Subject: New thermoshaker for 1.5 ml tubes

We supply benchtop instruments to molecular biology labs. Our customers want a touchscreen thermoshaker with interchangeable blocks: it warms closed sample tubes and mixes them at the same time. Cooling isn't needed. We expect to sell 2,000 a year, at a mid-range price.

The first block takes 24 closed 1.5 ml tubes, one microcentrifuge load. A tube is 10.8 mm across under a 13 mm rim and 39 mm long. Our protocols assume a 3 mm circular orbit, so keep that. Speed should run from 300 to 2,500 rpm for later blocks, and to 1,800 rpm with these tubes. The block should go from room temperature to 95 °C within 20 minutes and hold within 1 °C. Users change blocks by hand, without tools and with no more than 20 N. The instrument must know which block is on and limit its speed.

Bench space is tight: at most 250 mm wide, 360 deep without the mains plug, and 210 high with the lid on. One person carries it, so 11 kg at most. It mustn't wander on the bench. Tubes get spilled: 50 ml poured over the top must not reach the electrics. Surfaces are wiped with mild soap or 70% ethanol. Start and stop must be found by feel, in gloves.

Our existing heated lid must fit. It drops over two round pins, 12 mm in diameter and 13 high, 130 apart, on a line 76.5 behind the centre of the block's orbit. It plugs into a seven-pole M16 panel socket. Mains is 100 to 240 V through an IEC C14 inlet, with a switch; data leaves by USB A. The instrument must pass IEC 61010-1.

We machine, fold sheet metal and assemble in house, and have regular suppliers for castings, forgings, extrusions, stampings, mouldings, rubber, springs and circuit boards.

# The design

**What 3 mm at speed does to the parts**

I design the drive for 3,000 rpm, a fifth above the brief. On a 1.5 mm radius that gives (314 rad/s)² × 1.5 mm = 148 m/s², or 15 g. Platform, block and tubes come to 1.29 kg, so they pull outwards with 191 N, and the 0.82 kg block alone with about 120 N. This pull turns 50 times a second. It decides the drive, the balance and the block's lock.

**Making every tube follow the same circle**

The platform must circle without spinning or tilting. Crossed linear slides would do it, but over a 3 mm stroke their balls roll only 1.5 mm and never spread their grease. Upright spring rods are simpler. Rods 3 mm thick and 80 long, about what the height limit leaves, would bend at 3 × 206,000 × 3 × 1.5 / 80² = 430 MPa each way, 150,000 times an hour at 2,500 rpm. Four 2 mm rods, 72 mm from the centre, would hold the platform's 0.0037 kg m² against twisting with only 79 N m/rad. It would resonate at √(79 / 0.0037) = 146 rad/s, or 1,400 rpm, within the speed range.

I choose one driven crank pin and three idler cranks of the same 1.5 mm throw, all on ball bearings. The idlers also carry the weight. Their pin bearings float 0.2 mm in O-rings, because a warm carrier grows: 120 mm × 23e-6 × 30 K = 0.08 mm.

The moving mass has its centre 32.5 mm above the middle of the crank pin's bearing, so it rocks the carrier with 191 N × 32.5 mm = 6.2 N m. That lifts a rear idler by up to 62 N and the front one by up to 68 N. Four disc springs on the crank pin press the carrier down with 260 N, or about 240 N once the bearings' play is taken up. A rear idler then still gets 67 N and the front one 105 N. Such springs may be 7.5% weak, which leaves a rear idler 62 N and hardly any margin at 3,000 rpm. At the brief's 2,500 rpm the rocking lifts it by only 43 N, so none lifts. The platform's own 13 N wouldn't hold it.

**Keeping it still on the bench**

One counterweight under the carrier could cancel the 191 N, but it sits 48.5 mm below the moving mass. The couple left over, 9.3 N m, would change the load on feet 166 mm apart by 56 N, more than the 46 N that each side carries. The instrument would walk.

I use two weights. A 12 mm steel half-disc of 38.5 mm radius above the motor gives 3.41 kg mm. A smaller one under the motor gives 1.44 kg mm on the pin's side. The orbiting mass has 1.29 × 1.5 = 1.94 kg mm, so force and couple both nearly vanish. The price is that later blocks must match this one's mass. Full tubes add 36 g, or 2.4 N at 2,000 rpm.

**A drive that fits under 210 mm**

A complete motor coupled under a separate spindle would add at least 40 mm and take the lid's top to 225 mm. I put a frameless motor, with a stator stack 8 mm thick, between the spindle's own two bearings, a 6002 and a 608. Each takes about 160 N from weights and platform. Spindle and crank pin are one piece of C45 steel.

The chassis over the motor is cast iron, about 0.66 litres or 4.8 kg. It is half the instrument's mass, placed where it steadies the bearings. Iron is sand-cast and then bored. The carrier moves and must be light, so it is die-cast aluminium with a 3 mm web and ribs.

**Holding a block without tools**

A block resting on plain pins would tip: 120 N acting about 15 mm up gives 1.8 N m, against some 0.3 N m from its weight. A hand screw in the middle would leave its knob only 12 mm between the tubes' rims.

Instead, two studs under the block enter 10° tapered seats in the heating plate, which take the side pull with only 0.01 mm of clearance. One seat is a slot, so that a cold block fits a hot plate. A sprung steel slide closes on both studs with 32 N. Their heads slope at 15°, so without friction this becomes 32 / tan 15° = 120 N of downward clamping. Tipping over the plate's edge, 36 mm from the studs, needs 1.8 / 0.036 = 50 N; what friction leaves must be measured before release. A 3.5 to 1 lever in a notch at the rear releases it with an estimated 10 to 13 N and keeps the finger off hot steel.

A thumb can push this lever with 100 N. If only the slide's slots stopped it, that would put 350 N on the slide and overload it and the lever's jaw, and a bent slide may let go of the block at speed. So a bar across the lever lands on the frame's two ears at full swing. It takes 100 × 21 / 9.5 = 220 N, while the slide still has 0.5 mm to spare in its slots.

A resistor in the block, read through two spring contacts, names it. The controller limits this block to 2,000 rpm.

**Heat where the tubes are**

Core, heating plate and backing plate hold about 0.68 kg of aluminium, or 610 J/K; 24 ml of sample adds 100 J/K. Warming them by 75 K with 100 W takes 710 × 75 / 100 = 530 s before losses. A foil heater suits the flat plate. Foil that lifts from its plate burns, so a 2 mm aluminium plate clamps it all over, except where wires pass.

The platform stands on four thin stainless spacers, which with their screws leak about 5 W at 95 °C. Aluminium ones would leak about eight times as much. A Pt100 in the plate controls the heater, and a bimetal cut-out opens at 130 °C. The mouldings near the heat are PBT-GF30 and PC, and the insulation is silicone foam.

**Spills, case and panel**

The cover has a sunken deck with a kerb round the drive's opening. It holds 174 cm² × 4.5 mm plus 77 cm² × 3 mm, about 100 ml, even with a blocked drain. But the lid pins' seats, 3 mm above the deck, still need sealing rings; up to there it holds 64 ml. A 7 mm drain and a hose lead through the base to the bench. The platform's skirt overhangs the kerb, closed cups sit under the stud holes, and a gasket seals the wells.

Folded sheet would put seams in this deck, so cover and side shell are moulded in flame-retardant PC-ABS. The base is die-cast aluminium, stiff enough for the chassis and a good earth.

The 4.3 inch screen lies at 39°. One polyester film surrounds the screen and seals two keys, embossed 0.5 mm so that gloved fingers find them. Each bears on a 2.6 N switch.

**Processes at 2,000 a year**

That volume pays for moulds and die-casting tools, which ask for even walls, draft and cored bosses. Heating plate and core are milled, because their faces must be flat. Spindle, cranks and studs are turned. Weights, slide, bracket and backing plate are cut by laser, and foam parts on steel-rule dies. Motor, bearings, 24 V supply, inlet, screen, sensors and fasteners are bought.

**Order of assembly**

Feet, supply and control board go on the base. The drive is built as a unit, turned by hand and bolted in from below. The shell goes on with inlet and socket, then the cover with screen, keys and hose. Frame and heating plate are screwed onto the carrier through the cover's opening. The block is built separately and clicked on.

With like plugs on the control board, the supply's lead would fit the heater's place, and the keys' lead the sensors'. So plugs with as many poles differ in pitch: 5 mm for the supply and 4 for the heater; 2.5 mm for the sensors, 2 for the keys and 1.5 for the screen.

**Check against the brief**

Met: about 221 mm wide (limit 250), 325 deep over the mains rocker (360) and 185 high with the lid on (210); 9.3 kg by calculation (11); 24 tubes; 3 mm orbit; block changed without tools and recognised; pins, M16 socket, C14 inlet and USB A as asked. The USB socket is soldered to the control board's rear edge and ends 1 mm inside the shell, so that the shell drops past it; the opening lets the plug's grip through. The supply has 150 W for heater, running motor and electronics, which need 115 W; a heated lid is fed in the heater's pauses. Whether the existing one fits stays open until the buyer gives its height above the pins' feet, its wiring and its power.

To be tested: speed from 300 to 2,500 rpm, and 1,800 with the tubes; mains from 100 to 240 V, which the supply's order must still name; finding the keys in gloves; 95 °C in 20 minutes; holding within 1 °C, of which a class A Pt100 may take 0.34 °C; wandering; the 50 ml spill, since the case isn't watertight; wiping with soap and ethanol; IEC 61010-1, for which the hot plate, bare without its block, still needs a warning mark. So is the force to change blocks: lifting takes 8 N, and clicking one on without the lever an estimated 15 N. Not costed: the mid-range price.

Besides the pins' sealing rings and the warning mark, one need is still missed: the mouldings and the carrier aren't ready for their tools. Some of their corners, drafts and shut-offs need the toolmaker's review, which has to settle radii, draft angles and where the tools' halves meet. The model doesn't have these changes yet.

design.py (build123d, millimetres) builds the pieces and their assembly, and ends with product, the parts list, where each made piece names the folder of its shop programs. Its other words: bodies: what moves as one, the first standing still; joins: how the copies of a body hold; joints: a tree, each at 0 in the pose drawn; after: joints that move first; holds_by: the pair that keeps a setting, or hand, or load; loose: taken away before the rest moves; stops: copies that meet at the end of a range; loops: pins that close a linkage; springs: their two ends; cables: drawn only; order: each copy with the way it comes from, and how far; show: about six seconds of the product at work; comes_out: pulls right out; along: threaded on before the wire is fixed; tube: a soft hose that may be pinched shut; bends: pressed aside as the other moves; yearly: how many are made in a year; spec: the ratings, loads, sizes and flows of such a product. Part 1 of 3:

FILE: design.py
"""Touchscreen thermoshaker with an interchangeable block for 24 microtubes."""
import math
from functools import cache

from build123d import *


UP, DOWN = (Align.CENTER, Align.CENTER, Align.MIN), (Align.CENTER, Align.CENTER, Align.MAX)


def four(x, y, about=(0, 0)):
    return [(about[0] + i * x, about[1] + j * y) for j in (-1, 1) for i in (-1, 1)]


M3_HOLE, M4_HOLE, M3_SINK, M4_SINK = 3.4, 4.5, 6.9, 9.2  # ISO 273, and countersinks for ISO 10642

# Case
WIDTH, DEPTH, WALL = 220, 318, 2.5
FRONT_BOW, FRONT_R, REAR_R = 600, 30, 22
FOOT_H, FLOOR_Z, BASE_Z, RIM_Z = 14, 17, 33, 132
FLOOR_IN, BASE_IN, SEAM_IN = (2.2, 11.3), (1.6, 8.4), (0, -13.5)  # how far sides and front stand in: the walls lean out as they rise
BROW_Y, BROW_R, SLOPE = -48, 80, 31  # where the top rolls into the sloping front
BAND, BEVEL = 9.5, 4.8  # the cover's edge above the seam
SEAM_Z = RIM_Z - BAND
TRAY_W, TRAY_FRONT, TRAY_REAR, TRAY_R, DECK_Z = 197, -53, 137, 20, 119
COLLAR, COLLAR_Z = (150, 110), 120.5
OPENING, KERB_Z, KERB_T = (132, 62), 123.5, 1.6  # the kerb round the drive's opening keeps 100 ml on the deck
DRAIN, DRAIN_BORE, SPIGOT_D, SPIGOT_Z, HOSE, HOSE_Z = (-57, 122), 7, 10, 103, (9, 12), (15, 115)  # the deck drains through the base
FEET, FOOT_D, FOOT_BOLT_Z = [(x, y) for y in (-107, 122) for x in (-83, 83)], 36, 12
PINS, PIN_D, PIN_H, PIN_DOME, PIN_Z, PIN_STUD = [(-65, 108), (65, 108)], 12, 13, 5.5, 122, 12  # they centre the heated lid, an accessory
BASE_FLOOR, BASE_WALL, LIP_H, PAD_Z, PAD_T = 3, 4.5, 3, 31, 3.5
PILLARS, PILLAR_L = [(-92, -66), (92, -66), (-63, 147), (63, 147)], 60
EARTHS = [((93, 70), 0), ((93, -20), 180)]  # place and turn of the inlet's earth tag and of the supply's
REAR_TILT = math.atan(BASE_IN[0] / (SEAM_Z - BASE_Z))
REAR = Plane((0, DEPTH / 2 - BASE_IN[0], BASE_Z), x_dir=(-1, 0, 0), z_dir=(0, math.cos(REAR_TILT), -math.sin(REAR_TILT)))
INLET, INLET_CUT, INLET_SCREWS = (-26, 52), (27.5, 47.5), (-20, 20)  # on the rear wall
SOCKET, USB, VENTS = (32, 36), (32, 9), (25, 65)

# Mains switch: in each pole a sprung, greased plunger and a contact blade form a knee, which snaps over centre
SWITCH_AT, SWITCH_POLES, ROCKER_TILT, BLADE_TILT, SWITCH_PLAY = (0, 14, 2), (-3.5, 3.5), 9, 20, 0.03
TRUNNION_R, TRUNNION_SPAN, STEM_D, STEM_L, NOSE_R, NOSE_L, PLUNGER_L = 0.5, 15, 4, 8, 1.25, 10, 5  # STEM_L and NOSE_L: from the rocker's pivot
TOGGLE_D, TOGGLE_WIRE, TOGGLE_L, TOGGLE_FREE = 2.4, 0.3, 6, 8  # the plungers' springs
BLADE, CRADLE, KEEL_R, CHEEK_R, CONTACT_X, CONTACT_R = (13, 3.6, 0.6), (3, 5.4, 4.5), 0.6, 1.5, 5.5, 1.2
KNEE_H = NOSE_L * math.sin(math.radians(ROCKER_TILT)) / math.sin(math.radians(BLADE_TILT))
KEEL_L = NOSE_L * math.cos(math.radians(ROCKER_TILT)) + KNEE_H * math.cos(math.radians(BLADE_TILT))

# Control panel, in the plane of the fascia
PANEL_TILT = 39
SIN, COS = math.sin(math.radians(PANEL_TILT)), math.cos(math.radians(PANEL_TILT))
PANEL = Plane((0, -113, 115.3), x_dir=(1, 0, 0), z_dir=(0, -SIN, COS))
FASCIA_W, FASCIA_LOW, FASCIA_HIGH, FASCIA_SAG, FASCIA_R, FILM = 174, -45.5, 44.5, 4, 10, 0.3
SCREEN_X, WINDOW = -18, (101, 58.5)
KEY_X, KEY_PITCH, KEY, KEY_R, KEY_H, KEY_TRAVEL = 60, 33.5, (20.5, 15), 2, 0.5, 0.3  # each embossed key bears on its plunger with 0.1 of preload
KEYS = [(KEY_X, -KEY_PITCH / 2), (KEY_X, KEY_PITCH / 2)]  # run/stop, short mix
DISPLAY, CUSHION = (105.5, 67, 6.5), (90, 44, 5.5)  # the cushion is squeezed by a third
BRACKET_W, BRACKET_T, BRACKET_R, BRACKET_N = 160, 1.2, 1.5, -13.4  # BRACKET_N: its middle under the panel
BRACKET_LOW, BRACKET_HIGH, BRACKET_FLANGES, BRACKET_SCREW, BRACKET_HOLE, STANDOFF_D = -40, 23, (13, 29), (55, 5), 2.8, 4.2
KEY_BOARD, KEY_BOARD_Z, KEY_POSTS, PCB = (34, 50), -9.5, [(-12, 0), (12, -11), (12, 11)], 1.6
BOARD, BOARD_R, BOARD_AT, BOARD_HOLES = (100, 84), 1.5, (0, 111, 37), four(45, 26, (0, 8))
PORTS = {"supply": (-20, -2), "motor": (-2, -20), "heater": (-38, -2), "sensors": (-41, 12), "display": (26, 36), "keys": (42, 18), "lid": (-8, 36), "usb": (-USB[0], 36)}  # plugs with as many poles differ in pitch: supply 5, heater 4; sensors 2.5, keys 2, display 1.5
KEY_PORT, SHIM = (13, 0), 0.5  # shims of 0 to 1 set the plungers 0.05 to 0.15 into the film
SUPPLY, SUPPLY_Y, SUPPLY_HOLES = (159, 97, 30), -86, four(58.5, 38.5)  # its maker lets a screw enter 2 at most

# Drive
BLOCK_Y, THROW = 30, 1.5  # a 3 mm orbit
AXIS_Y = BLOCK_Y + THROW
IDLERS = [(-60, 40), (60, 40), (0, -51)]  # far enough apart that none lifts at top speed
CHASSIS, CHASSIS_Y, CHASSIS_Z, SLAB, SLAB_REAR, LEG = (164, 138), 3, 84, 26, 57, 24  # the slab ends short of the control board's screws
CHASSIS_BOLTS, BOLT_DEPTH = four(71, 48), 17
FLUTE_D, FLUTE_Z = 15, 54  # the rear idlers' circlips go on through a flute in each leg
BEARING, SPINDLE_BEARING, PIN_BEARING = (8, 22, 7), (15, 32, 9), (10, 30, 9)  # bore, outside and width of ball bearings 608, 6002 and 6200: shielded (2Z), with a light grease of 26 mm2/s
PRESS, SLIP, LEAD_IN = (0.015, 0.02, 0.02), 0.02, 0.5  # the load turns, so outer rings are pressed in (N7, C3 clearance); inner rings slip on
SEAT_D, SPINDLE_SEAT_D, PIN_SEAT_D = [b[1] - tight for b, tight in zip((BEARING, SPINDLE_BEARING, PIN_BEARING), PRESS)]
JOURNAL, HUB_D, CRANK_PIN_D = [b[0] - SLIP for b in (BEARING, SPINDLE_BEARING, PIN_BEARING)]
BEARING_W, SHOULDER_D, COLLAR_D, SPINDLE_SHOULDER_D, PIN_SHOULDER_D = BEARING[2], 19, 11.5, 28, 25
BORE_GROOVE, SHAFT_GROOVE, PIN_GROOVE, SHAFT_END = (23, 1.1), (7.6, 0.9), (9.6, 1.1), 2  # DIN 472 and DIN 471
SEAT_Z, IDLER_PIN_Z, TAIL_Z, SPINDLE_Z, PIN_SEAT_Z = 67, 104, 35, 73, 103  # undersides of the bearings
FLOAT_D, RING_BORE, RING_CORD, RING_GROOVE = 22.4, 21.5, 1.5, (24.4, 2.2)  # on the idlers' pins the bearings float in O-rings, which take up errors of throw and the carrier's growth
DISC, DISC_H, DISCS = (10.2, 20, 0.5), 0.6, 4  # 1.15 high when free: their 260 N, 240 with the bearings' play taken up, hold the carrier down on the idlers against its rocking
PIN_CLIP_Z = PIN_SEAT_Z + PIN_BEARING[2] + DISCS * DISC_H
PIN_GROOVE_Z = PIN_CLIP_Z + 1 - PIN_GROOVE[1]  # the springs hold the circlip against the groove's upper side
WEB_D, WEB_Z = 15, (84.5, 99)
MOTOR_D, MOTOR_PLAY, MOTOR_Z, MOTOR_HOLES, MOTOR_TAP, MOTOR_SCREW_Z, MOTOR_LEAD = 57, 0.04, (32, 72), four(17, 17), 9, 78, (5, 47)  # its housing; size and height of the cable's hole
STATOR, STATOR_Z, WINDINGS, HALL_H, ROTOR = (25.5, 40, 8), 52, (28.1, 37, 15.2), 2.5, (17, 24.7, 12)
STATOR_SEAT_D, WINDING_ROOM_D = STATOR[1] + 0.05, 38.5
ROTOR_Z, ROTOR_COLLAR_D, HUB_Z = STATOR_Z + (STATOR[2] - ROTOR[2]) / 2, 19, 101.5  # the hub ends well under the pin's bearing, so that the springs bear on the carrier alone
# 1.29 kg orbits 140 above the bench. The counterweight opposes it with 1.75 times its unbalance, and the trim weight
# under the motor takes 0.75 back, so that force and rocking couple both cancel.
WEIGHT_R, WEIGHT_BOSS, WEIGHT_T, WEIGHT_Z = 38.5, 14, 12, 85.5
TRIM_R, TRIM_BOSS, TRIM_T, TRIM_Z = 33.5, 12, 8, 22.5
DIMPLES = [(5, 5, WEIGHT_Z + WEIGHT_T / 2), (4, 2.5, TRIM_Z + TRIM_T / 2)]  # thread, radius of the tip and height of the weights' set screws
CARRIER_LOW, CARRIER_Z, CARRIER_WEB, POST_LOW = 100, 113, 3, 96
CLIPS, CLIP_DEPTH = ((-38, 9.5), (-64, 60)), 9  # the harness on carrier and chassis
CLIP_D, CLIP_T, CLIP_EYE, CLIP_LEGS, CLIP_REACH = 3, 1.2, 2.7, 2.6, 9.5
PLUG, PLUG_Y, PLUG_EAR = (24, 10, 11), 22, 2.6
PLUG_SCREWS = [(-17, PLUG_Y), (17, PLUG_Y)]

# Platform and latch
POSTS, POST_D, SPACER, SPACER_ROOM = four(57, 22), 10, (4.3, 7, 25), 7.5  # steel spacers in the posts take the screws' preload, and lean as the plate grows
DRIP_Z, DRIP_OUT, FRAME_FLOOR, FRAME_Z, THIN = 122.5, 3.1, 127.5, 132, 2
PLATE, PLATE_R, PLATE_T, PLATE_Z = (130, 72), 5, 4, 134
UNDER_Z = PLATE_Z - PLATE_T
SPACER_Z = UNDER_Z - SPACER[2]
HEATER, HEATER_R, HEATER_LEADS, BACKING_T, BACKING_SCREWS = (92, 56, 0.3), 3, [(-18, -20), (18, -20)], 2, four(36, 18)
CUT_OUT_SCREWS, SENSOR, SENSOR_HOLE = [(-12, 0), (12, 0)], (0, -16), (4, 3)
CUT_OUT_H = 11
STUDS, STUD_HOLE, STUD_SLOT, STUD_TAPER = [(-57, 0), (57, 0)], 8, 9, 10  # tapered seats leave no play; one is a slot, so that a cold block goes onto a hot plate
STUD_MOUTH = STUD_HOLE + 2 * PLATE_T * math.tan(math.radians(STUD_TAPER))
STUD_HEAD, STUD_NECK, STUD_THREAD, STUD_L, TOMMY_Z, WEDGE, LEAD_CONE = 7.6, 3.6, 6, 13, -1.4, 15, 16
CUP_Z = PLATE_Z - STUD_L - 1
LATCH_T, LATCH_EYE, CATCH_R, LATCH_TRAVEL, LATCH_OVERRUN, LATCH_SPARE = 1.5, 10, 2.8, 1.5, 0.7, 0.5  # the lever stops before the slide does
LATCH_ARM, LATCH_BAR, TAB_W, TAB_Y, TAB_Z = 16, (33, 43), 18, 61.5, 136
SPRING_D, SPRING_WIRE, SPRING_L, SPRING_FREE, SPRING_Y = 5.5, 0.8, 15, 20.5, -54  # together 32 N; the wedges then hold 120 N, twice the block's tipping pull at 3000 rpm
BUTTON_W, BUTTON_T, BUTTON_Z, BUTTON_SWING, FINGER_Z, JAW_R, JAW_Z = 20, 3.4, 153, 15, 149, 2, 134  # a lever of 3.5 to 1, which also keeps the finger off the hot slide
JAW = (TAB_Y + LATCH_T / 2 + JAW_R, JAW_Z)
PIVOT, PIVOT_PIN, PIVOT_HOLE, EAR_T, EAR_GAP = (66, 128), (3, 26), 2.95, 2.5, 20.8
STOP_BAR, STOP_ARM = (4, 6), 9.5  # a bar across the lever, which lands on the ears at full swing and keeps a thumb's force off the slide
CODE, CODE_Y, CODE_PITCH, CONTACTS, POCKET_PLAY = (20, 8, 0.8), -42, 4, (8, 4, 5), 0.2

# Block
BLOCK_W, BLOCK_FRONT, BLOCK_REAR, BLOCK_R = 140, -53.5, 57, 11
NOTCH_MOUTH, NOTCH_FLOOR = (32, 61), (20, 44)
SKIRT_Z, LEDGE_Z, SHROUD_Z, TOP_Z, LID_Z = 125, 154, 166, 172, 185
SKIRT_OUT, LEDGE_OUT, STEP_OUT, TOP_OUT = 6.7, 3.5, (1.4, 0.9), 0.5  # how far the shroud stands out beyond the top
LID_WALL, LID_TAB, LID_TAB_Z = 1.5, (162, 44), 163
BEAD_L, BEAD_R, BEAD_OUT, BEAD_Z = 9, 1.4, 0.9, 159.5  # they snap 0.6 into windows of the lid, whose walls give 5 N per mm
BEAD_X, BEAD_Y, GUIDE_X = 49, 35, 31
PITCH, WELL_COLUMNS, WELL_ROWS = 18, 6, 4
WELLS = [((i - (WELL_COLUMNS - 1) / 2) * PITCH, (j - (WELL_ROWS - 1) / 2) * PITCH) for j in range(WELL_ROWS) for i in range(WELL_COLUMNS)]
WELL_D, WELL_Z, WELL_CONE, WELL_ANGLE, WELL_TIP = 11.2, 136, 19.5, 9.5, 2.5  # tube 1.5 hole
TUBE_Z = WELL_Z + 0.4  # the tube seats on the cone, its tip clear of the floor
CORE, CORE_R, CORE_Z, FLANGE, FLANGE_Y, FLANGE_R, FLANGE_T = (105, 69), 4, 165, (136, 88), -3.5, 6, 6
BLOCK_SCREWS, FOAM, FOAM_LAYERS = four(62.5, 18), 6, 4
GASKET, GASKET_GAP, WELL_MOUTH = (112, 76, 1), 0.7, 11.4  # closed-cell foam seals each well to the block's top


def frustum(low, high):
    return Solid.make_loft([low.outer_wire(), high.outer_wire()], ruled=True)


def rounded(size, r, at):
    with BuildSketch() as plan:
        RectangleRounded(*size, r)
    return Pos(at) * plan.face()


def rod(d, at, start, end):
    return Solid.make_cylinder(d / 2, abs(end - start), Plane((*at, min(start, end))))


def peg(d, at, root, tip, draft=1):
    """An upright round boss, or a core pin, d across at its tip."""
    wide = d / 2 + abs(tip - root) * math.tan(math.radians(draft))
    return Solid.make_cone(wide, d / 2, abs(tip - root), Plane((*at, root), z_dir=(0, 0, tip - root)))


def rib(size, at, root, tip, draft=0.6, r=0.3):
    """An upright rib or pad with this size at its tip."""
    more = abs(tip - root) * math.tan(math.radians(draft))
    return frustum(rounded([s + 2 * more for s in size], r + more, (*at, root)), rounded(size, r, (*at, tip)))


def case_plan(inset, front, z):
    """The case seen from above, drawn in by inset and its bowed front by front more."""
    w, nose, bow = WIDTH / 2 - inset, -DEPTH / 2 + inset + front, FRONT_BOW - inset
    corner = nose + bow - math.sqrt(bow ** 2 - w ** 2)
    with BuildSketch() as plan:
        with BuildLine():
            ThreePointArc((-w, corner), (0, nose), (w, corner))
            Polyline((w, corner), (w, DEPTH / 2 - inset), (-w, DEPTH / 2 - inset), (-w, corner))
        make_face()
        fillet(plan.vertices().group_by(Axis.Y)[0], FRONT_R - inset)
        fillet(plan.vertices().group_by(Axis.Y)[-1], REAR_R - inset)
    return Pos(Z=z) * plan.face()


def under_top(depth=0, drop=0):
    """All that lies under the top's side profile, taken depth further in and drop lower."""
    centre, a = Vector(BROW_Y, RIM_Z - BROW_R - drop), math.radians(SLOPE)
    start, end = centre + Vector(0, BROW_R - depth), centre + Vector(-math.sin(a), math.cos(a)) * (BROW_R - depth)
    far = end + Vector(-math.cos(a), -math.sin(a)) * 180
    with BuildPart() as under:
        with BuildSketch(Plane.YZ):
            with BuildLine():
                TangentArc(start, end, tangent=(-1, 0))
                Polyline(end, far, (far.X, -20), (DEPTH, -20), (DEPTH, start.Y), start)
            make_face()
        extrude(amount=WIDTH, both=True)
    return under.part


def fascia_plan(grow=0):
    w, low, high = FASCIA_W / 2 + grow, FASCIA_LOW - grow, FASCIA_HIGH + grow
    with BuildSketch() as plan:
        with BuildLine():
            ThreePointArc((-w, low + FASCIA_SAG), (0, low), (w, low + FASCIA_SAG))
            Line((w, low + FASCIA_SAG), (w, high - FASCIA_SAG))
            ThreePointArc((w, high - FASCIA_SAG), (0, high), (-w, high - FASCIA_SAG))
            Line((-w, high - FASCIA_SAG), (-w, low + FASCIA_SAG))
        make_face()
        fillet(plan.vertices(), FASCIA_R + grow)
    return plan.face()


def block_plan(grow, z):
    """The block's top seen from above, with the notch for the release button, grown all round."""
    half = [(BLOCK_W / 2, BLOCK_FRONT), (BLOCK_W / 2, BLOCK_REAR), NOTCH_MOUTH, NOTCH_FLOOR]
    with BuildSketch() as plan:
        Polygon(*half, *[(-x, y) for x, y in half[::-1]], align=None)
        for x, r in ((BLOCK_W / 2, BLOCK_R), (NOTCH_FLOOR[0], 9), (NOTCH_MOUTH[0], 5)):
            fillet([v for v in plan.vertices() if math.isclose(abs(v.X), x)][-4 if r == BLOCK_R else -2:], r)
        if grow:
            offset(amount=grow)
    return Pos(Z=z) * plan.face()


def block_band(grow_low, low, grow_high, high):
    return frustum(block_plan(grow_low, low), block_plan(grow_high, high))


def on_panel(u, v, n=0):
    return PANEL.from_local_coords((u, v, n))


BRACKET_KNEES = on_panel(0, BRACKET_LOW, BRACKET_N), on_panel(0, BRACKET_HIGH, BRACKET_N)
BRACKET_SCREWS = [(x, knee.Y + way * (flange - BRACKET_SCREW[1]), knee.Z) for knee, flange, way in zip(BRACKET_KNEES, BRACKET_FLANGES, (-1, 1)) for x in (-BRACKET_SCREW[0], BRACKET_SCREW[0])]


@cache
def cover_body(depth=0):
    """The cover as a solid, depth under its outer face: bevelled top, screen pod, sunken deck and its collar."""
    with BuildPart() as body:
        extrude(case_plan(depth - 0.65, 0, 50), RIM_Z, dir=(0, 0, 1), taper=0.52)
        add(under_top(depth), mode=Mode.INTERSECT)
        top = [e for f in body.faces() if f.normal_at().Z > 0.5 for e in f.edges()]
        chamfer([e for e in top if abs(e.center().X) > 60 or abs(e.center().Y) > 150], BEVEL - depth / 2)
        pod = PANEL.offset(-depth).location
        add(frustum(Pos(Z=-25) * pod * fascia_plan(8.5 - depth), pod * fascia_plan(1.5 - 0.8 * depth)))
        if not depth:
            fillet(body.edges(Select.NEW), 2.5)
        with BuildPart(mode=Mode.SUBTRACT) as tray:
            with BuildSketch(Plane.XY.offset(RIM_Z + 1)):
                with Locations((0, (TRAY_FRONT + TRAY_REAR) / 2)):
                    RectangleRounded(TRAY_W + 2 * depth, TRAY_REAR - TRAY_FRONT + 2 * depth, TRAY_R + depth)
            extrude(amount=DECK_Z - depth - RIM_Z - 1, taper=15)
            fillet(tray.edges().group_by(Axis.Z)[0], 6 + depth)
        add(rib([s - 2 * depth for s in COLLAR], (0, AXIS_Y), DECK_Z - depth - 1, COLLAR_Z - depth, 30, 12 - depth))
    return body.part


def cover_openings():
    """Screen window, key holes, platform opening, pin holes and drain, all open toward the top."""
    w, h = WINDOW
    window = frustum(rounded((w - 0.8, h - 3.4), 1.6, (SCREEN_X, -1.4, -WALL - 0.5)), rounded((w + 0.1, h + 0.6), 2.1, (SCREEN_X, 0.25, 0.5)))
    keys = [peg(10.5, (k.X, k.Y), k.Z + 8, k.Z - 8, 1.5) for k in (on_panel(*k, -WALL / 2) for k in KEYS)]
    pins = [peg(5.3, p, PIN_Z + 1, DECK_Z - WALL - 1) for p in PINS]
    drain = peg(DRAIN_BORE, DRAIN, DECK_Z + 1, SPIGOT_Z - 0.5, 0.6)
    return [PANEL.location * window, *keys, *pins, drain, rib(OPENING, (0, AXIS_Y), KERB_Z + 1, COLLAR_Z - WALL - 1, 1, 8)]


def under_seam():
    """All below the cover's edge, but for the room of its sunken deck."""
    return under_top(drop=BAND) - rib((TRAY_W + 2 * WALL, TRAY_REAR - TRAY_FRONT + 2 * WALL), (0, (TRAY_FRONT + TRAY_REAR) / 2), RIM_Z, DECK_Z - 2 * WALL, r=TRAY_R)


def make_cover():
    inner_x, inner_y = WIDTH / 2 - WALL, DEPTH / 2 - WALL
    with BuildPart() as cover:
        add(cover_body())
        add([cover_body(WALL), under_seam()], mode=Mode.SUBTRACT)
        add([peg(PIN_D + 0.5, p, DECK_Z - 1, PIN_Z, 10) for p in PINS])
        add([rib([s + 2 * KERB_T for s in OPENING], (0, AXIS_Y), COLLAR_Z - 1, KERB_Z, 1, 8 + KERB_T), peg(SPIGOT_D, DRAIN, DECK_Z - 1, SPIGOT_Z, 0.6)])
        with BuildPart():  # bosses and ribs
            add([peg(9.5, p, RIM_Z, BASE_Z + PILLAR_L, 0.6) for p in PILLARS])
            add([peg(5.2, (x, y), z + 16, z + BRACKET_T / 2) for x, y, z in BRACKET_SCREWS])
            for y in (-20, 70):  # these locate the cover in the shell
                add([rib((3.6, 1.3), (s * (inner_x - 2.3), y), RIM_Z, SEAM_Z - 3) for s in (-1, 1)])
                add([rib((3, 1.2), (s * (inner_x - 0.5), y), RIM_Z, SEAM_Z + 0.5) for s in (-1, 1)])
            add([rib((1.3, 3.6), (0, inner_y - 2.3), RIM_Z, SEAM_Z - 3), rib((1.2, 3), (0, inner_y - 0.5), RIM_Z, SEAM_Z + 0.5)])
            for side in (-1, 1):  # and these the display
                edge = on_panel(SCREEN_X + side * (DISPLAY[0] / 2 + 1), 0, -WALL)
                add(rib((1.3, 8), (edge.X, edge.Y), edge.Z + 6, edge.Z - 7))
            add(cover_body(WALL / 2), mode=Mode.INTERSECT)
            add([rod(5, p, BASE_Z + PILLAR_L, BASE_Z + PILLAR_L + 8) for p in PILLARS], mode=Mode.SUBTRACT)
            add([peg(4, p, BASE_Z + PILLAR_L, RIM_Z, 0.6) for p in PILLARS], mode=Mode.SUBTRACT)
            add([peg(1.7, (x, y), z, z + 6.8, 0.5) for x, y, z in BRACKET_SCREWS], mode=Mode.SUBTRACT)
        add(cover_openings(), mode=Mode.SUBTRACT)
    return cover.part


def shell_body(depth=0):
    return frustum(case_plan(BASE_IN[0] + depth, BASE_IN[1], BASE_Z), case_plan(SEAM_IN[0] + depth, SEAM_IN[1], SEAM_Z))


def rear_openings():
    """Mains inlet, lid socket, USB port and vents"""
    with BuildPart() as openings:
        with BuildSketch(REAR.offset(1)):
            with Locations(INLET):
                RectangleRounded(*INLET_CUT, 2)
                with Locations(*[(x, 0) for x in INLET_SCREWS]):
                    Circle(1.7)
            with Locations(SOCKET):
                Circle(8.1)
            with Locations(USB):
                RectangleRounded(18, 10, 1.5)
            with Locations(VENTS):
                with GridLocations(7, 0, 7, 1):
                    SlotOverall(24, 3, rotation=90)
        extrude(amount=-WALL - 2)
    return openings.part


def make_shell():
    with BuildPart() as shell:
        add(shell_body())
        add([shell_body(WALL), rear_openings()], mode=Mode.SUBTRACT)
        add(under_top(drop=BAND), mode=Mode.INTERSECT)
    return shell.part


BASE_PADS = ([(x, y + AXIS_Y, PAD_Z, 6.6, 12) for x, y in CHASSIS_BOLTS] + [(x, y + SUPPLY_Y, PAD_Z, 3.5, 7.5) for x, y in SUPPLY_HOLES]
             + [(*p, BASE_Z, 4.5, 9) for p in PILLARS])  # x, y, top, hole and the recess for the screw's head
BASE_TAPS = ([(*p, PAD_Z - 1, 8, PAD_Z - 1 - FOOT_H) for p in FEET] + [(*p, PAD_Z, 4, 8) for p, _ in EARTHS]
             + [(x + BOARD_AT[0], y + BOARD_AT[1], BOARD_AT[2], 3, 7) for x, y in BOARD_HOLES])  # x, y, top, thread and its depth


def base_openings():
    holes = [peg(hole, (x, y), z - PAD_T - 1, z + 1, 2) for x, y, z, hole, _ in BASE_PADS]
    vents = [rib((3, 36), (x, y), FLOOR_Z - 1, FLOOR_Z + BASE_FLOOR + 1, 4, 1.4) for x in range(-36, 37, 9) for y in (SUPPLY_Y, -25)]
    return holes + vents + [peg(HOSE[1] + 0.4, DRAIN, FLOOR_Z - 1, FLOOR_Z + BASE_FLOOR + 1, 2)]


def make_base():
    floor = FLOOR_Z + BASE_FLOOR
    with BuildPart() as base:
        add(frustum(case_plan(*FLOOR_IN, FLOOR_Z), case_plan(*BASE_IN, BASE_Z)))
        fillet(base.edges().group_by(Axis.Z)[0], 1.5)
        add(frustum(case_plan(BASE_IN[0] + WALL + 0.25, BASE_IN[1], BASE_Z), case_plan(BASE_IN[0] + WALL + 0.5, BASE_IN[1], BASE_Z + LIP_H)))
        with BuildPart(mode=Mode.SUBTRACT) as room:
            add(frustum(case_plan(FLOOR_IN[0] + BASE_WALL + 0.2, FLOOR_IN[1], floor), case_plan(BASE_IN[0] + BASE_WALL, BASE_IN[1], BASE_Z + LIP_H)))
            fillet(room.edges().group_by(Axis.Z)[0], 1.5)
        add([peg(FOOT_D - 2, p, FLOOR_Z + 0.5, FOOT_H, 35) for p in FEET])
        add([peg(FOOT_D - 8, p, floor + 0.5, FLOOR_Z, 35) for p in FEET], mode=Mode.SUBTRACT)
        add([peg(recess + 6, (x, y), floor - 1, z, 3) for x, y, z, _, recess in BASE_PADS])
        add([peg(recess, (x, y), FLOOR_Z - 1, z - PAD_T, 3) for x, y, z, _, recess in BASE_PADS], mode=Mode.SUBTRACT)
        add([peg(d + 5, (x, y), FLOOR_Z - 1 if d == 8 else floor - 1, z, 2.5) for x, y, z, d, _ in BASE_TAPS])
        add([rod(d, (x, y), z, z - depth) for x, y, z, d, depth in BASE_TAPS] + base_openings(), mode=Mode.SUBTRACT)
    return base.part


def make_foot():
    with BuildPart() as foot:
        with BuildSketch() as plan:
            Circle(FOOT_D / 2)
            with PolarLocations(FOOT_D / 2 + 5, 8):
                Circle(6.5, mode=Mode.SUBTRACT)  # finger flutes
            fillet(plan.vertices(), 1.5)
        extrude(amount=FOOT_H)
        chamfer(foot.edges().group_by(Axis.Z)[0], 1)
        add(peg(20, (0, 0), 0, 2.5, 30), mode=Mode.SUBTRACT)
        add(Location((0, 0, FOOT_BOLT_Z), (180, 0, 0)) * make_screw("hex", 8, 16), mode=Mode.SUBTRACT)
    return foot.part


def make_centring_pin():
    with BuildPart() as pin:
        Cylinder(PIN_D / 2, PIN_H, align=UP)
        fillet(pin.edges().group_by(Axis.Z)[-1], PIN_DOME)
        Cylinder(1.9, 2, align=DOWN)  # thread relief
        with Locations((0, 0, -2)):
            Cylinder(2.5, PIN_STUD - 2, align=DOWN)  # M5
        chamfer(pin.edges().group_by(Axis.Z)[0], 0.5)
    return pin.part


def fascia_blank():
    with BuildSketch() as blank:
        add(fascia_plan())
        with Locations((SCREEN_X, 0)):
            RectangleRounded(*WINDOW, 2, mode=Mode.SUBTRACT)
    return blank.face()


def make_fascia():
    with BuildPart() as fascia:
        extrude(fascia_blank(), FILM, dir=(0, 0, 1))
        add([rib(KEY, k, FILM, FILM + KEY_H, 45, KEY_R) for k in KEYS])  # embossed keys
        add([rib(KEY, k, 0, KEY_H, 45, KEY_R) for k in KEYS], mode=Mode.SUBTRACT)
    return fascia.part


def make_bracket():
    low, high = [Vector(k.Y, k.Z) for k in BRACKET_KNEES]
    with BuildPart() as bracket:
        with BuildSketch(Plane.YZ):
            with BuildLine():
                FilletPolyline(low - Vector(BRACKET_FLANGES[0], 0), low, high, high + Vector(BRACKET_FLANGES[1], 0), radius=BRACKET_R + BRACKET_T / 2)
            trace(line_width=BRACKET_T)
        extrude(amount=BRACKET_W / 2, both=True)
        with Locations(*BRACKET_SCREWS):
            Cylinder(BRACKET_HOLE / 2, 4, mode=Mode.SUBTRACT)
        with Locations(*[PANEL.location * Pos(KEY_X + u, v, BRACKET_N) for u, v in KEY_POSTS]):
            Cylinder(STANDOFF_D / 2, 4, mode=Mode.SUBTRACT)
    return bracket.part


def make_cushion():
    with BuildPart() as cushion:
        extrude(rounded(CUSHION[:2], 4, (0, 0, 0)), CUSHION[2], dir=(0, 0, 1))
    return cushion.part


def circuit_board(size, holes, thickness=PCB):
    with BuildPart() as board:
        with BuildSketch():
            RectangleRounded(*size, BOARD_R)
            for hole in holes:
                with Locations(hole):
                    Circle(1.6, mode=Mode.SUBTRACT)
        extrude(amount=thickness)
    return board.part


def make_control_board():
    return circuit_board(BOARD, BOARD_HOLES)


def make_key_board():
    return circuit_board(KEY_BOARD, KEY_POSTS)


def make_code_board():
    return circuit_board(CODE[:2], [], CODE[2])


def bearing_seat(d, floor, mouth):
    """A bore with its shoulder at floor and a lead-in at its mouth."""
    return [rod(d, (0, 0), floor, mouth), peg(d, (0, 0), mouth, mouth + math.copysign(LEAD_IN, floor - mouth), 45)]


def chassis_casting(stock=0):
    """An iron bridge over the motor, heavy enough to hold the instrument still."""
    top, slab, span = CHASSIS_Z + stock, CHASSIS_Z - SLAB, CHASSIS[0] - 2 * LEG - 2
    with BuildPart() as casting:
        add(rib(CHASSIS, (0, CHASSIS_Y), CHASSIS_Z + 2, PAD_Z - 2, 1.2, 8))
        with BuildPart(mode=Mode.SUBTRACT) as arch:
            add(rib((span, 2 * CHASSIS[1]), (0, CHASSIS_Y), PAD_Z - 3, slab, 2))
            fillet(arch.edges().group_by(Axis.Z)[-1].filter_by(Axis.Y), 6)
        add(rib((span - 6, 60), (0, SLAB_REAR + 30), PAD_Z - 3, CHASSIS_Z + 3, 1.2, 6), mode=Mode.SUBTRACT)
        with Locations((0, 0, PAD_Z - stock)):
            Box(300, 300, top - PAD_Z + stock, align=UP, mode=Mode.INTERSECT)
    return casting.part


def make_chassis():
    groove = SEAT_Z + 2 * BEARING_W
    with BuildPart() as chassis:
        add(chassis_casting())
        add([rod(MOTOR_D, (0, 0), PAD_Z, MOTOR_Z[1]), *bearing_seat(SPINDLE_SEAT_D, SPINDLE_Z + SPINDLE_BEARING[2], MOTOR_Z[1])], mode=Mode.SUBTRACT)
        with Locations((0, 0, CHASSIS_Z)):
            Hole(SPINDLE_SHOULDER_D / 2)
            with Locations(*MOTOR_HOLES):
                CounterBoreHole(M4_HOLE / 2, 4, CHASSIS_Z - MOTOR_SCREW_Z)
            with Locations(*IDLERS):
                Hole(SHOULDER_D / 2, CHASSIS_Z - FLUTE_Z)
            with Locations(CLIPS[1]):
                Hole(2, CLIP_DEPTH)  # M4
        with Locations(*IDLERS):
            add([*bearing_seat(SEAT_D, SEAT_Z, CHASSIS_Z), rod(BORE_GROOVE[0], (0, 0), groove, groove + BORE_GROOVE[1])], mode=Mode.SUBTRACT)
        add([rod(FLUTE_D, p, PAD_Z, FLUTE_Z) for p in IDLERS[:2]], mode=Mode.SUBTRACT)
        add([rod(6, p, PAD_Z, PAD_Z + BOLT_DEPTH) for p in CHASSIS_BOLTS], mode=Mode.SUBTRACT)  # M6
    return chassis.part


def make_motor_housing():
    """It holds the stator and the spindle's lower bearing, and is centred in the chassis."""
    low, high = MOTOR_Z
    with BuildPart() as housing:
        add(rod(MOTOR_D - MOTOR_PLAY, (0, 0), low, high))
        add([rod(STATOR_SEAT_D, (0, 0), STATOR_Z, high), rod(WINDING_ROOM_D, (0, 0), TAIL_Z + BEARING_W + LEAD_IN, STATOR_Z),
             *bearing_seat(SEAT_D, TAIL_Z, TAIL_Z + BEARING_W + LEAD_IN), rod(SHOULDER_D, (0, 0), low, TAIL_Z)], mode=Mode.SUBTRACT)
        add([rod(4, p, high - MOTOR_TAP, high) for p in MOTOR_HOLES], mode=Mode.SUBTRACT)  # M4
        with Locations(Location((0, 0, MOTOR_LEAD[1]), (-90, 0, 0))):
            Cylinder(MOTOR_LEAD[0] / 2, MOTOR_D, align=UP, mode=Mode.SUBTRACT)
    return housing.part


def journal(d, length, groove):
    """A bearing seat from z = 0 to length, then a circlip groove and a chamfered end."""
    with BuildPart() as seat:
        Cylinder(d / 2, length + SHAFT_END, align=UP)
        chamfer(seat.edges().group_by(Axis.Z)[-1], 0.3)
        with BuildSketch(Plane.XY.offset(length)):
            Circle(d)
            Circle(groove[0] / 2, mode=Mode.SUBTRACT)
        extrude(amount=groove[1], mode=Mode.SUBTRACT)
    return seat.part


def make_idler_crank():
    shoulder = SEAT_Z + 2 * BEARING_W
    with BuildPart() as crank:
        add(Location((0, 0, shoulder), (180, 0, 0)) * journal(JOURNAL, 2 * BEARING_W, SHAFT_GROOVE))
        add([rod(COLLAR_D, (0, 0), shoulder, WEB_Z[0]), rod(WEB_D, (0, 0), *WEB_Z), rod(COLLAR_D, (0, -THROW), WEB_Z[1], IDLER_PIN_Z)])
        add(Pos(0, -THROW, IDLER_PIN_Z) * journal(JOURNAL, BEARING_W, SHAFT_GROOVE))
    return crank.part


SPINDLE_STEPS = [(JOURNAL, TRIM_Z, TAIL_Z + BEARING_W), (COLLAR_D, TAIL_Z + BEARING_W, ROTOR_Z), (ROTOR[0] - 0.03, ROTOR_Z, ROTOR_Z + ROTOR[2]),
                 (ROTOR_COLLAR_D, ROTOR_Z + ROTOR[2], SPINDLE_Z), (HUB_D, SPINDLE_Z, HUB_Z)]  # diameter, from and to


def make_eccentric():
    """The spindle: it runs in two bearings of its own, and carries rotor, weights and crank pin."""
    with BuildPart() as spindle:
        add([rod(d, (0, 0), low, high) for d, low, high in SPINDLE_STEPS])
        chamfer(spindle.edges().group_by(Axis.Z)[0], 0.3)
        add(Pos(0, -THROW, HUB_Z) * journal(CRANK_PIN_D, PIN_GROOVE_Z - HUB_Z, PIN_GROOVE))
        for d, tip, z in DIMPLES:
            with Locations(Location((0, -tip, z), (90, 0, 0))):
                Cylinder(d / 2 + 0.05, d, align=UP, mode=Mode.SUBTRACT)
    return spindle.part


def weight_plan(r, boss):
    with BuildSketch() as plan:
        Circle(r)
        split(bisect_by=Plane.XZ, keep=Keep.BOTTOM)
        Circle(boss)
        fillet([v for v in plan.vertices() if abs(v.Y) < 0.01], 3)
    return plan.face()


def make_counterweight():
    with BuildPart() as weight:
        extrude(weight_plan(WEIGHT_R, WEIGHT_BOSS), WEIGHT_T, dir=(0, 0, 1))
        Hole(SPINDLE_BEARING[0] / 2)
        with Locations(Location((0, 0, WEIGHT_T / 2), (90, 0, 0))):
            Cylinder(2.5, WEIGHT_BOSS + 1, align=UP, mode=Mode.SUBTRACT)  # M5
    return weight.part


def make_trim_weight():
    with BuildPart() as weight:
        extrude(weight_plan(TRIM_R, TRIM_BOSS), TRIM_T, dir=(0, 0, 1))
        Hole(BEARING[0] / 2)
        with Locations(Location((0, TRIM_R, TRIM_T / 2), (-90, 0, 0))):
            CounterBoreHole(2, M4_HOLE / 2, TRIM_R - TRIM_BOSS, TRIM_R)  # M4
    return weight.part


SMALL_TAPS = [CLIPS[0], *PLUG_SCREWS]


def carrier_casting():
    web = CARRIER_Z - CARRIER_WEB
    with BuildPart() as casting:
        with BuildSketch(Plane.XY.offset(web)):
            Circle(PIN_BEARING[1] / 2 + 5)
            for end, width in [(p, 31) for p in IDLERS] + [(p, 14) for p in POSTS + SMALL_TAPS]:
                SlotCenterPoint([c / 2 for c in end], end, width)
        extrude(amount=CARRIER_WEB)
        add([peg(d, p, web + 1, CARRIER_LOW, 2) for d, places in ((PIN_BEARING[1] + 7, [(0, 0)]), (29, IDLERS), (9.5, SMALL_TAPS)) for p in places])
        add([peg(d, p, web + 1, z, 2) for p in POSTS for d, z in ((11.5, SPACER_Z - 1), (9, POST_LOW))])
        for x, y in IDLERS + POSTS[:2]:  # the rear posts stand on the idlers' bosses
            add(Rot(Z=math.degrees(math.atan2(y, x))) * rib((math.hypot(x, y) - 12, 2.5), (math.hypot(x, y) / 2 + 6, 0), web + 1, CARRIER_LOW + 1.5, 3))
    return casting.part


RING_Z = IDLER_PIN_Z + BEARING_W / 2


def make_carrier():
    with BuildPart() as carrier:
        add(carrier_casting())
        add([*bearing_seat(PIN_SEAT_D, PIN_SEAT_Z, CARRIER_Z), rod(PIN_SHOULDER_D, (0, 0), CARRIER_LOW, CARRIER_Z)], mode=Mode.SUBTRACT)
        with Locations(*IDLERS):
            add([*bearing_seat(FLOAT_D, IDLER_PIN_Z + BEARING_W, CARRIER_LOW), rod(SHOULDER_D, (0, 0), CARRIER_LOW, CARRIER_Z),
                 rod(RING_GROOVE[0], (0, 0), RING_Z - RING_GROOVE[1] / 2, RING_Z + RING_GROOVE[1] / 2)], mode=Mode.SUBTRACT)
        add([rod(SPACER_ROOM, p, SPACER_Z, CARRIER_Z) for p in POSTS], mode=Mode.SUBTRACT)
        add([rod(4, p, POST_LOW, CARRIER_Z) for p in POSTS + SMALL_TAPS], mode=Mode.SUBTRACT)  # M4
    return carrier.part


def frame_openings():
    """The middle, the cups for the studs, and the springs' slots, through which the frame drains onto the deck."""
    under = FRAME_FLOOR - THIN - 0.5
    slots = [rib((SPRING_D + 1.5, SPRING_L + 1), (x, SPRING_Y + (SPRING_L + 1) / 2), FRAME_Z + 1, under) for x, _ in STUDS]
    return [rib([s + 1.4 for s in HEATER[:2]], (0, 0), UNDER_Z + 1, under, 1, HEATER_R), *[peg(5, p, FRAME_FLOOR + 0.5, CUP_Z, LEAD_CONE) for p in STUDS], *slots]


def spacer_holes():
    """Drafted, but for the seat that grips."""
    return [peg(SPACER[1], p, CARRIER_Z - 0.5, FRAME_FLOOR - THIN, 0.6) + rod(SPACER[1], p, FRAME_FLOOR - THIN, UNDER_Z) for p in POSTS]


def frame_moulding():
    """Drip tray, latch guide and the bearing of the release button in one."""
    inner, ear_y = DRIP_OUT - THIN, (NOTCH_FLOOR[1] + DRIP_OUT - 1, PIVOT[0] + 4)
    with BuildPart() as frame:
        add(block_band(DRIP_OUT, DRIP_Z, DRIP_OUT - 0.2, FRAME_Z))
        add([block_band(inner - 0.2, FRAME_FLOOR, inner, FRAME_Z), block_band(inner, DRIP_Z, inner - 0.1, FRAME_FLOOR - THIN)], mode=Mode.SUBTRACT)
        add(rib((EAR_GAP, 6), (0, NOTCH_FLOOR[1] + 2), FRAME_Z + 1, FRAME_FLOOR), mode=Mode.SUBTRACT)  # the slide's way out
        add([rib((EAR_T, ear_y[1] - ear_y[0]), (s * (EAR_GAP + EAR_T) / 2, sum(ear_y) / 2), DRIP_Z, FRAME_Z, r=1) for s in (-1, 1)])
        add(rib([s + 4.6 for s in HEATER[:2]], (0, 0), FRAME_FLOOR - 1, UNDER_Z - 0.1, 1, HEATER_R + 1.6))  # kerb round the heater
        for p in POSTS:
            add([peg(POST_D, p, FRAME_FLOOR - 1, CARRIER_Z, 0.6), peg(POST_D + 1, p, FRAME_FLOOR - 1, UNDER_Z - LATCH_T - 0.2)])
        add([peg(7.2, p, FRAME_FLOOR - 1, CUP_Z - 1.5, LEAD_CONE) for p in STUDS])  # a closed cup under each stud
        add([rib((6, 2), (x, SPRING_Y - 0.8), FRAME_FLOOR - 1, FRAME_Z) for x, _ in STUDS])  # spring seats
        add(rib([s + POCKET_PLAY for s in CONTACTS[:2]], (0, CODE_Y), FRAME_FLOOR + 1, FRAME_FLOOR - CODE[2]), mode=Mode.SUBTRACT)
        add(rib((4, 6), (0, -HEATER[1] / 2), UNDER_Z + 1, FRAME_FLOOR + 0.8), mode=Mode.SUBTRACT)  # the contacts' wires are sealed into this notch
        add(frame_openings() + spacer_holes(), mode=Mode.SUBTRACT)
    return frame.part


def make_plate_frame():
    with BuildPart() as frame:
        add(frame_moulding())
        with Locations(Location((0, *PIVOT), (0, 90, 0))):
            Cylinder(PIVOT_HOLE / 2, PIVOT_PIN[1] + 2, mode=Mode.SUBTRACT)
    return frame.part


def make_heating_plate():
    with BuildPart() as plate:
        extrude(rounded(PLATE, PLATE_R, (0, 0, 0)), -PLATE_T, dir=(0, 0, 1))
        with Locations(*POSTS):
            CounterSinkHole(M4_HOLE / 2, M4_SINK / 2, counter_sink_angle=90)
        with BuildSketch(Plane.XY.offset(-PLATE_T)):
            with Locations(STUDS[0]):
                Circle(STUD_HOLE / 2)
            with Locations(STUDS[1]):
                SlotOverall(STUD_SLOT, STUD_HOLE)
        extrude(amount=PLATE_T, taper=-STUD_TAPER, mode=Mode.SUBTRACT)
        with Locations(*CUT_OUT_SCREWS, *BACKING_SCREWS):
            Hole(1.5)  # M3
        add(rod(SENSOR_HOLE[0], SENSOR, -PLATE_T, SENSOR_HOLE[1] - PLATE_T), mode=Mode.SUBTRACT)
    return plate.part


def heater_plan():
    with BuildSketch() as plan:
        RectangleRounded(*HEATER[:2], HEATER_R)
        SlotOverall(36, 20, mode=Mode.SUBTRACT)  # for the cut-out
        with Locations(SENSOR):
            Circle(3.5, mode=Mode.SUBTRACT)
        with Locations(*BACKING_SCREWS):
            Circle(M3_HOLE / 2, mode=Mode.SUBTRACT)
    return plan.face()


def make_backing_plate():
    """It presses the whole heater against the heating plate."""
    with BuildPart() as plate:
        extrude(heater_plan(), BACKING_T, dir=(0, 0, 1))
        with Locations(*HEATER_LEADS, (0, -HEATER[1] / 2)):
            Hole(4)  # for the heater's leads and the contacts' wires
    return plate.part


def latch_plan(tab_end):
    """Seen from above, as it sits on the studs."""
    x, root = STUDS[1][0], SPRING_Y + SPRING_L
    half = [(TAB_W / 2, tab_end), (TAB_W / 2, LATCH_BAR[1]), (x + LATCH_ARM / 2, LATCH_BAR[1]), (x + LATCH_ARM / 2, root), (x + 1.6, root), (x + 1.6, root - 10),
            (x - 1.6, root - 10), (x - 1.6, root), (x - LATCH_ARM / 2, root), (x - LATCH_ARM / 2, LATCH_BAR[0])]
    with BuildSketch() as plan:
        Polygon(*half[::-1], *[(-u, v) for u, v in half], align=None)
        fillet([v for v in plan.vertices() if LATCH_BAR[0] - 1 < v.Y < LATCH_BAR[1] + 1], 3)
        with Locations(*[(u, LATCH_EYE / 2 - CATCH_R) for u, _ in STUDS]):
            Circle(LATCH_EYE / 2, mode=Mode.SUBTRACT)
        with Locations(*[(u, v + (LATCH_TRAVEL + LATCH_SPARE - LATCH_OVERRUN) / 2) for u, v in POSTS]):
            SlotOverall(SPACER[1] + LATCH_TRAVEL + LATCH_SPARE + LATCH_OVERRUN, SPACER[1] + 0.4, rotation=90, mode=Mode.SUBTRACT)
    return plan.face()


def make_latch_slide():
    low, knee = UNDER_Z - LATCH_T, TAB_Y - 1.5 * LATCH_T
    with BuildPart() as slide:
        extrude(Pos(Z=low) * latch_plan(knee), LATCH_T, dir=(0, 0, 1))
        with BuildSketch(Plane.YZ):
            with BuildLine():
                FilletPolyline((knee - 1, low + LATCH_T / 2), (TAB_Y, low + LATCH_T / 2), (TAB_Y, TAB_Z), radius=1.5 * LATCH_T)
            trace(line_width=LATCH_T)
        extrude(amount=TAB_W / 2, both=True)
    return slide.part


def make_release_button():
    """An upright lever; its fork takes the slide's tab, and its stop bar lands on the frame's ears."""
    y, z = PIVOT
    knee, hook = (TAB_Y - 3, TAB_Z + 4), (TAB_Y - LATCH_T / 2 - 1.45, JAW_Z)
    bars = [(PIVOT, (y, BUTTON_Z - BUTTON_T / 2), BUTTON_T), ((y, knee[1]), knee, BUTTON_T), (knee, hook, 2.4)]
    outlines = [SlotCenterPoint((Vector(a) + Vector(b)) / 2, b, width) for a, b, width in bars] + [Pos(PIVOT) * Circle(3.5), Pos(JAW) * Circle(JAW_R)]
    stop = Pos(PIVOT) * Rot(Z=-BUTTON_SWING) * Pos(-STOP_ARM, FRAME_Z - PIVOT[1] - 0.09) * Rectangle(*STOP_BAR, align=UP[1:])  # 0.09 makes up for its draft
    with BuildPart() as button:
        for outline in outlines:
            extrude(Plane.YZ * outline, BUTTON_W / 2, both=True, taper=0.6)
        extrude(Plane.YZ * stop, EAR_GAP / 2 + EAR_T, both=True, taper=0.6)
        add(button_bore(), mode=Mode.SUBTRACT)
    return button.part


def button_bore():
    return Location((0, *PIVOT), (0, 90, 0)) * peg(PIVOT_PIN[0] + 0.15, (0, 0), BUTTON_W / 2 + 1, -BUTTON_W / 2 - 1, 0.55)


def stud_profile():
    """Radius and height from the thread's end to the tip: seat cone, neck, the wedge that pulls the block down, and lead cone."""
    def tan(angle):
        return math.tan(math.radians(angle))

    seat, head, neck, catch = STUD_MOUTH / 2 - 0.01, STUD_HEAD / 2, STUD_NECK / 2, -PLATE_T - LATCH_T
    waist, land = seat - 2.8 * tan(STUD_TAPER), catch - 0.7
    nose = head - (land + STUD_L - 0.5) * tan(LEAD_CONE)
    return [(1.6, STUD_THREAD), (2, STUD_THREAD - 0.4), (2, 1.5), (1.5, 1.5), (1.5, 0), (seat, 0), (waist, -2.8), (waist - 1, -3.8), (neck, -3.8),
            *[(r, catch + (CATCH_R - r) * tan(WEDGE)) for r in (neck, head)], (head, land), (nose, 0.5 - STUD_L), (nose - 0.5, -STUD_L)]


def make_latch_stud():
    with BuildPart() as stud:
        with BuildSketch(Plane.XZ):
            Polygon((0, -STUD_L), *stud_profile()[::-1], (0, STUD_THREAD), align=None)
        revolve(axis=Axis.Z)
        with Locations(Location((0, 0, TOMMY_Z), (0, 90, 0))):
            Cylinder(1, 2 * STUD_MOUTH, mode=Mode.SUBTRACT)  # for a tommy bar
    return stud.part


WELL_FLOOR_R = WELL_D / 2 - WELL_CONE * math.tan(math.radians(WELL_ANGLE))

def make_core():
    with BuildPart() as well:
        with BuildSketch(Plane.XZ) as section:
            Polygon((0, WELL_Z), (WELL_FLOOR_R, WELL_Z), (WELL_D / 2, WELL_Z + WELL_CONE), (WELL_D / 2, CORE_Z - 0.5), (WELL_D / 2 + 0.5, CORE_Z), (0, CORE_Z), align=None)
            fillet(section.vertices().group_by(Axis.Y)[0].sort_by(Axis.X)[-1], WELL_TIP)
        revolve(axis=Axis.Z)
    with BuildPart() as core:
        extrude(rounded(FLANGE, FLANGE_R, (0, FLANGE_Y, PLATE_Z)), FLANGE_T, dir=(0, 0, 1))
        extrude(rounded(CORE, CORE_R, (0, 0, PLATE_Z)), CORE_Z - PLATE_Z, dir=(0, 0, 1))
        with Locations(*WELLS):
            add(well.part, mode=Mode.SUBTRACT)
        with Locations(*[Location((*p, PLATE_Z), (180, 0, 0)) for p in BLOCK_SCREWS]):
            CounterSinkHole(M3_HOLE / 2, M3_SINK / 2, counter_sink_angle=90)
        add([rod(4, p, PLATE_Z, PLATE_Z + FLANGE_T) for p in STUDS], mode=Mode.SUBTRACT)  # M4
        extrude(rounded([s + POCKET_PLAY for s in CODE[:2]], BOARD_R + POCKET_PLAY / 2, (0, CODE_Y, PLATE_Z)), CODE[2], dir=(0, 0, 1), mode=Mode.SUBTRACT)
    return core.part


def make_well_gasket():
    with BuildPart() as gasket:
        extrude(rounded(GASKET[:2], CORE_R + 3, (0, 0, 0)), GASKET[2], dir=(0, 0, 1))
        with Locations(*WELLS):
            Hole(WELL_MOUTH / 2 + 0.1)
    return gasket.part


def make_insulation():
    with BuildPart() as ring:
        with BuildSketch():
            RectangleRounded(CORE[0] + 2 * FOAM, CORE[1] + 2 * FOAM, CORE_R + FOAM)
            RectangleRounded(*CORE, CORE_R, mode=Mode.SUBTRACT)
        extrude(amount=FOAM)
    return ring.part


SNAPS = [Pos(x, BLOCK_FRONT) for x in (-BEAD_X, BEAD_X)] + [Location((side * BLOCK_W / 2, BEAD_Y), (0, 0, 90 * side)) for side in (-1, 1)]
GUIDES = ([Pos(x, BLOCK_FRONT) for x in (-GUIDE_X, GUIDE_X)] + [Location((side * BLOCK_W / 2, 0), (0, 0, 90 * side)) for side in (-1, 1)]
          + [Location((x, NOTCH_FLOOR[1]), (0, 0, 180)) for x in (-10, 10)])  # the last two keep the front beads engaged


def shroud_openings():
    holes = [peg(3.3, p, PLATE_Z + FLANGE_T - 1, SHROUD_Z + 1, 0.5) for p in BLOCK_SCREWS]
    holes += [place * rib((BEAD_L + 0.6, 1.6), (0, -BEAD_OUT - 0.75), PLATE_Z, BEAD_Z) for place in SNAPS]  # a window under each bead
    return holes + [rib([s + 1 for s in GASKET[:2]], (0, 0), SHROUD_Z - THIN - 1, SHROUD_Z + 1, 1, CORE_R + 3), rib((PIVOT_PIN[1] + 3, 12), (0, NOTCH_FLOOR[1] + 7), SKIRT_Z - 1, FRAME_Z + 1, 3)]


def shroud_body(depth=0):
    return block_band(SKIRT_OUT - depth, SKIRT_Z, LEDGE_OUT - depth, LEDGE_Z - depth).fuse(block_band(STEP_OUT[0] - depth, LEDGE_Z - depth, STEP_OUT[1] - depth, SHROUD_Z - depth))


def make_shroud():
    with BuildPart() as shroud:
        add(shroud_body())
        add(shroud_body(THIN), mode=Mode.SUBTRACT)
        for place in GUIDES:
            add(place * rib((2.5, 1.2), (0, -0.6), LEDGE_Z - 0.5, SHROUD_Z - 1, 2.6))  # ribs that centre the lid, 0.25 clear of it
        add([peg(7.6, p, SHROUD_Z - 1, PLATE_Z + FLANGE_T, 0.6) for p in BLOCK_SCREWS])
        add(shroud_openings(), mode=Mode.SUBTRACT)
        with Locations(*[place * Location((0, -BEAD_OUT, BEAD_Z), (0, 90, 0)) for place in SNAPS]):
            Cylinder(BEAD_R, BEAD_L)
    return shroud.part


def top_openings():
    return [peg(WELL_MOUTH, p, TOP_Z + 0.5, CORE_Z - 0.5, 0.8) for p in WELLS]


def make_block_top():
    with BuildPart() as top:
        add(block_band(TOP_OUT, SHROUD_Z, 0, TOP_Z))
        fillet(top.edges().group_by(Axis.Z)[-1], 1)
        add(block_band(TOP_OUT - THIN, SHROUD_Z, 0.2 - THIN, TOP_Z - 1.8), mode=Mode.SUBTRACT)
        add([peg(15, p, TOP_Z - 1, CORE_Z + GASKET_GAP) for p in WELLS] + [peg(8, p, TOP_Z - 1, SHROUD_Z) for p in BLOCK_SCREWS])
        add([rod(4, p, SHROUD_Z, TOP_Z - 1.6) for p in BLOCK_SCREWS] + top_openings(), mode=Mode.SUBTRACT)
        chamfer([e for e in top.edges().group_by(Axis.Z)[-1] if e.is_closed], 0.5)
    return top.part


def lid_body(depth=0):
    with BuildPart() as body:
        add(block_band(LEDGE_OUT - depth, LEDGE_Z, 2 - depth, LID_Z - depth))
        fillet(body.edges().group_by(Axis.Z)[-1], 2.2 - depth)
    return body.part


def lid_windows(reach=5):
    return [place * Pos(-BEAD_L / 2 - 0.75, -reach, BEAD_Z - 1.15) * Solid.make_box(BEAD_L + 1.5, reach - 1, 2 * BEAD_R) for place in SNAPS]


def make_lid():
    with BuildPart() as lid:
        add(lid_body())
        add(rib(LID_TAB, (0, 0), LID_TAB_Z, LID_TAB_Z + LID_WALL, 3, 3))  # a finger tab on each side
        add(rib((BLOCK_W + 2 * LEDGE_OUT + 0.1, LID_TAB[1] + 1), (0, 0), LID_TAB_Z, LEDGE_Z))
        add([lid_body(LID_WALL), *lid_windows()], mode=Mode.SUBTRACT)
        add(peg(3, (0, 0), LID_Z - LID_WALL, LID_Z - LID_WALL - 0.6, 65))  # the lens under the gate
    return lid.part
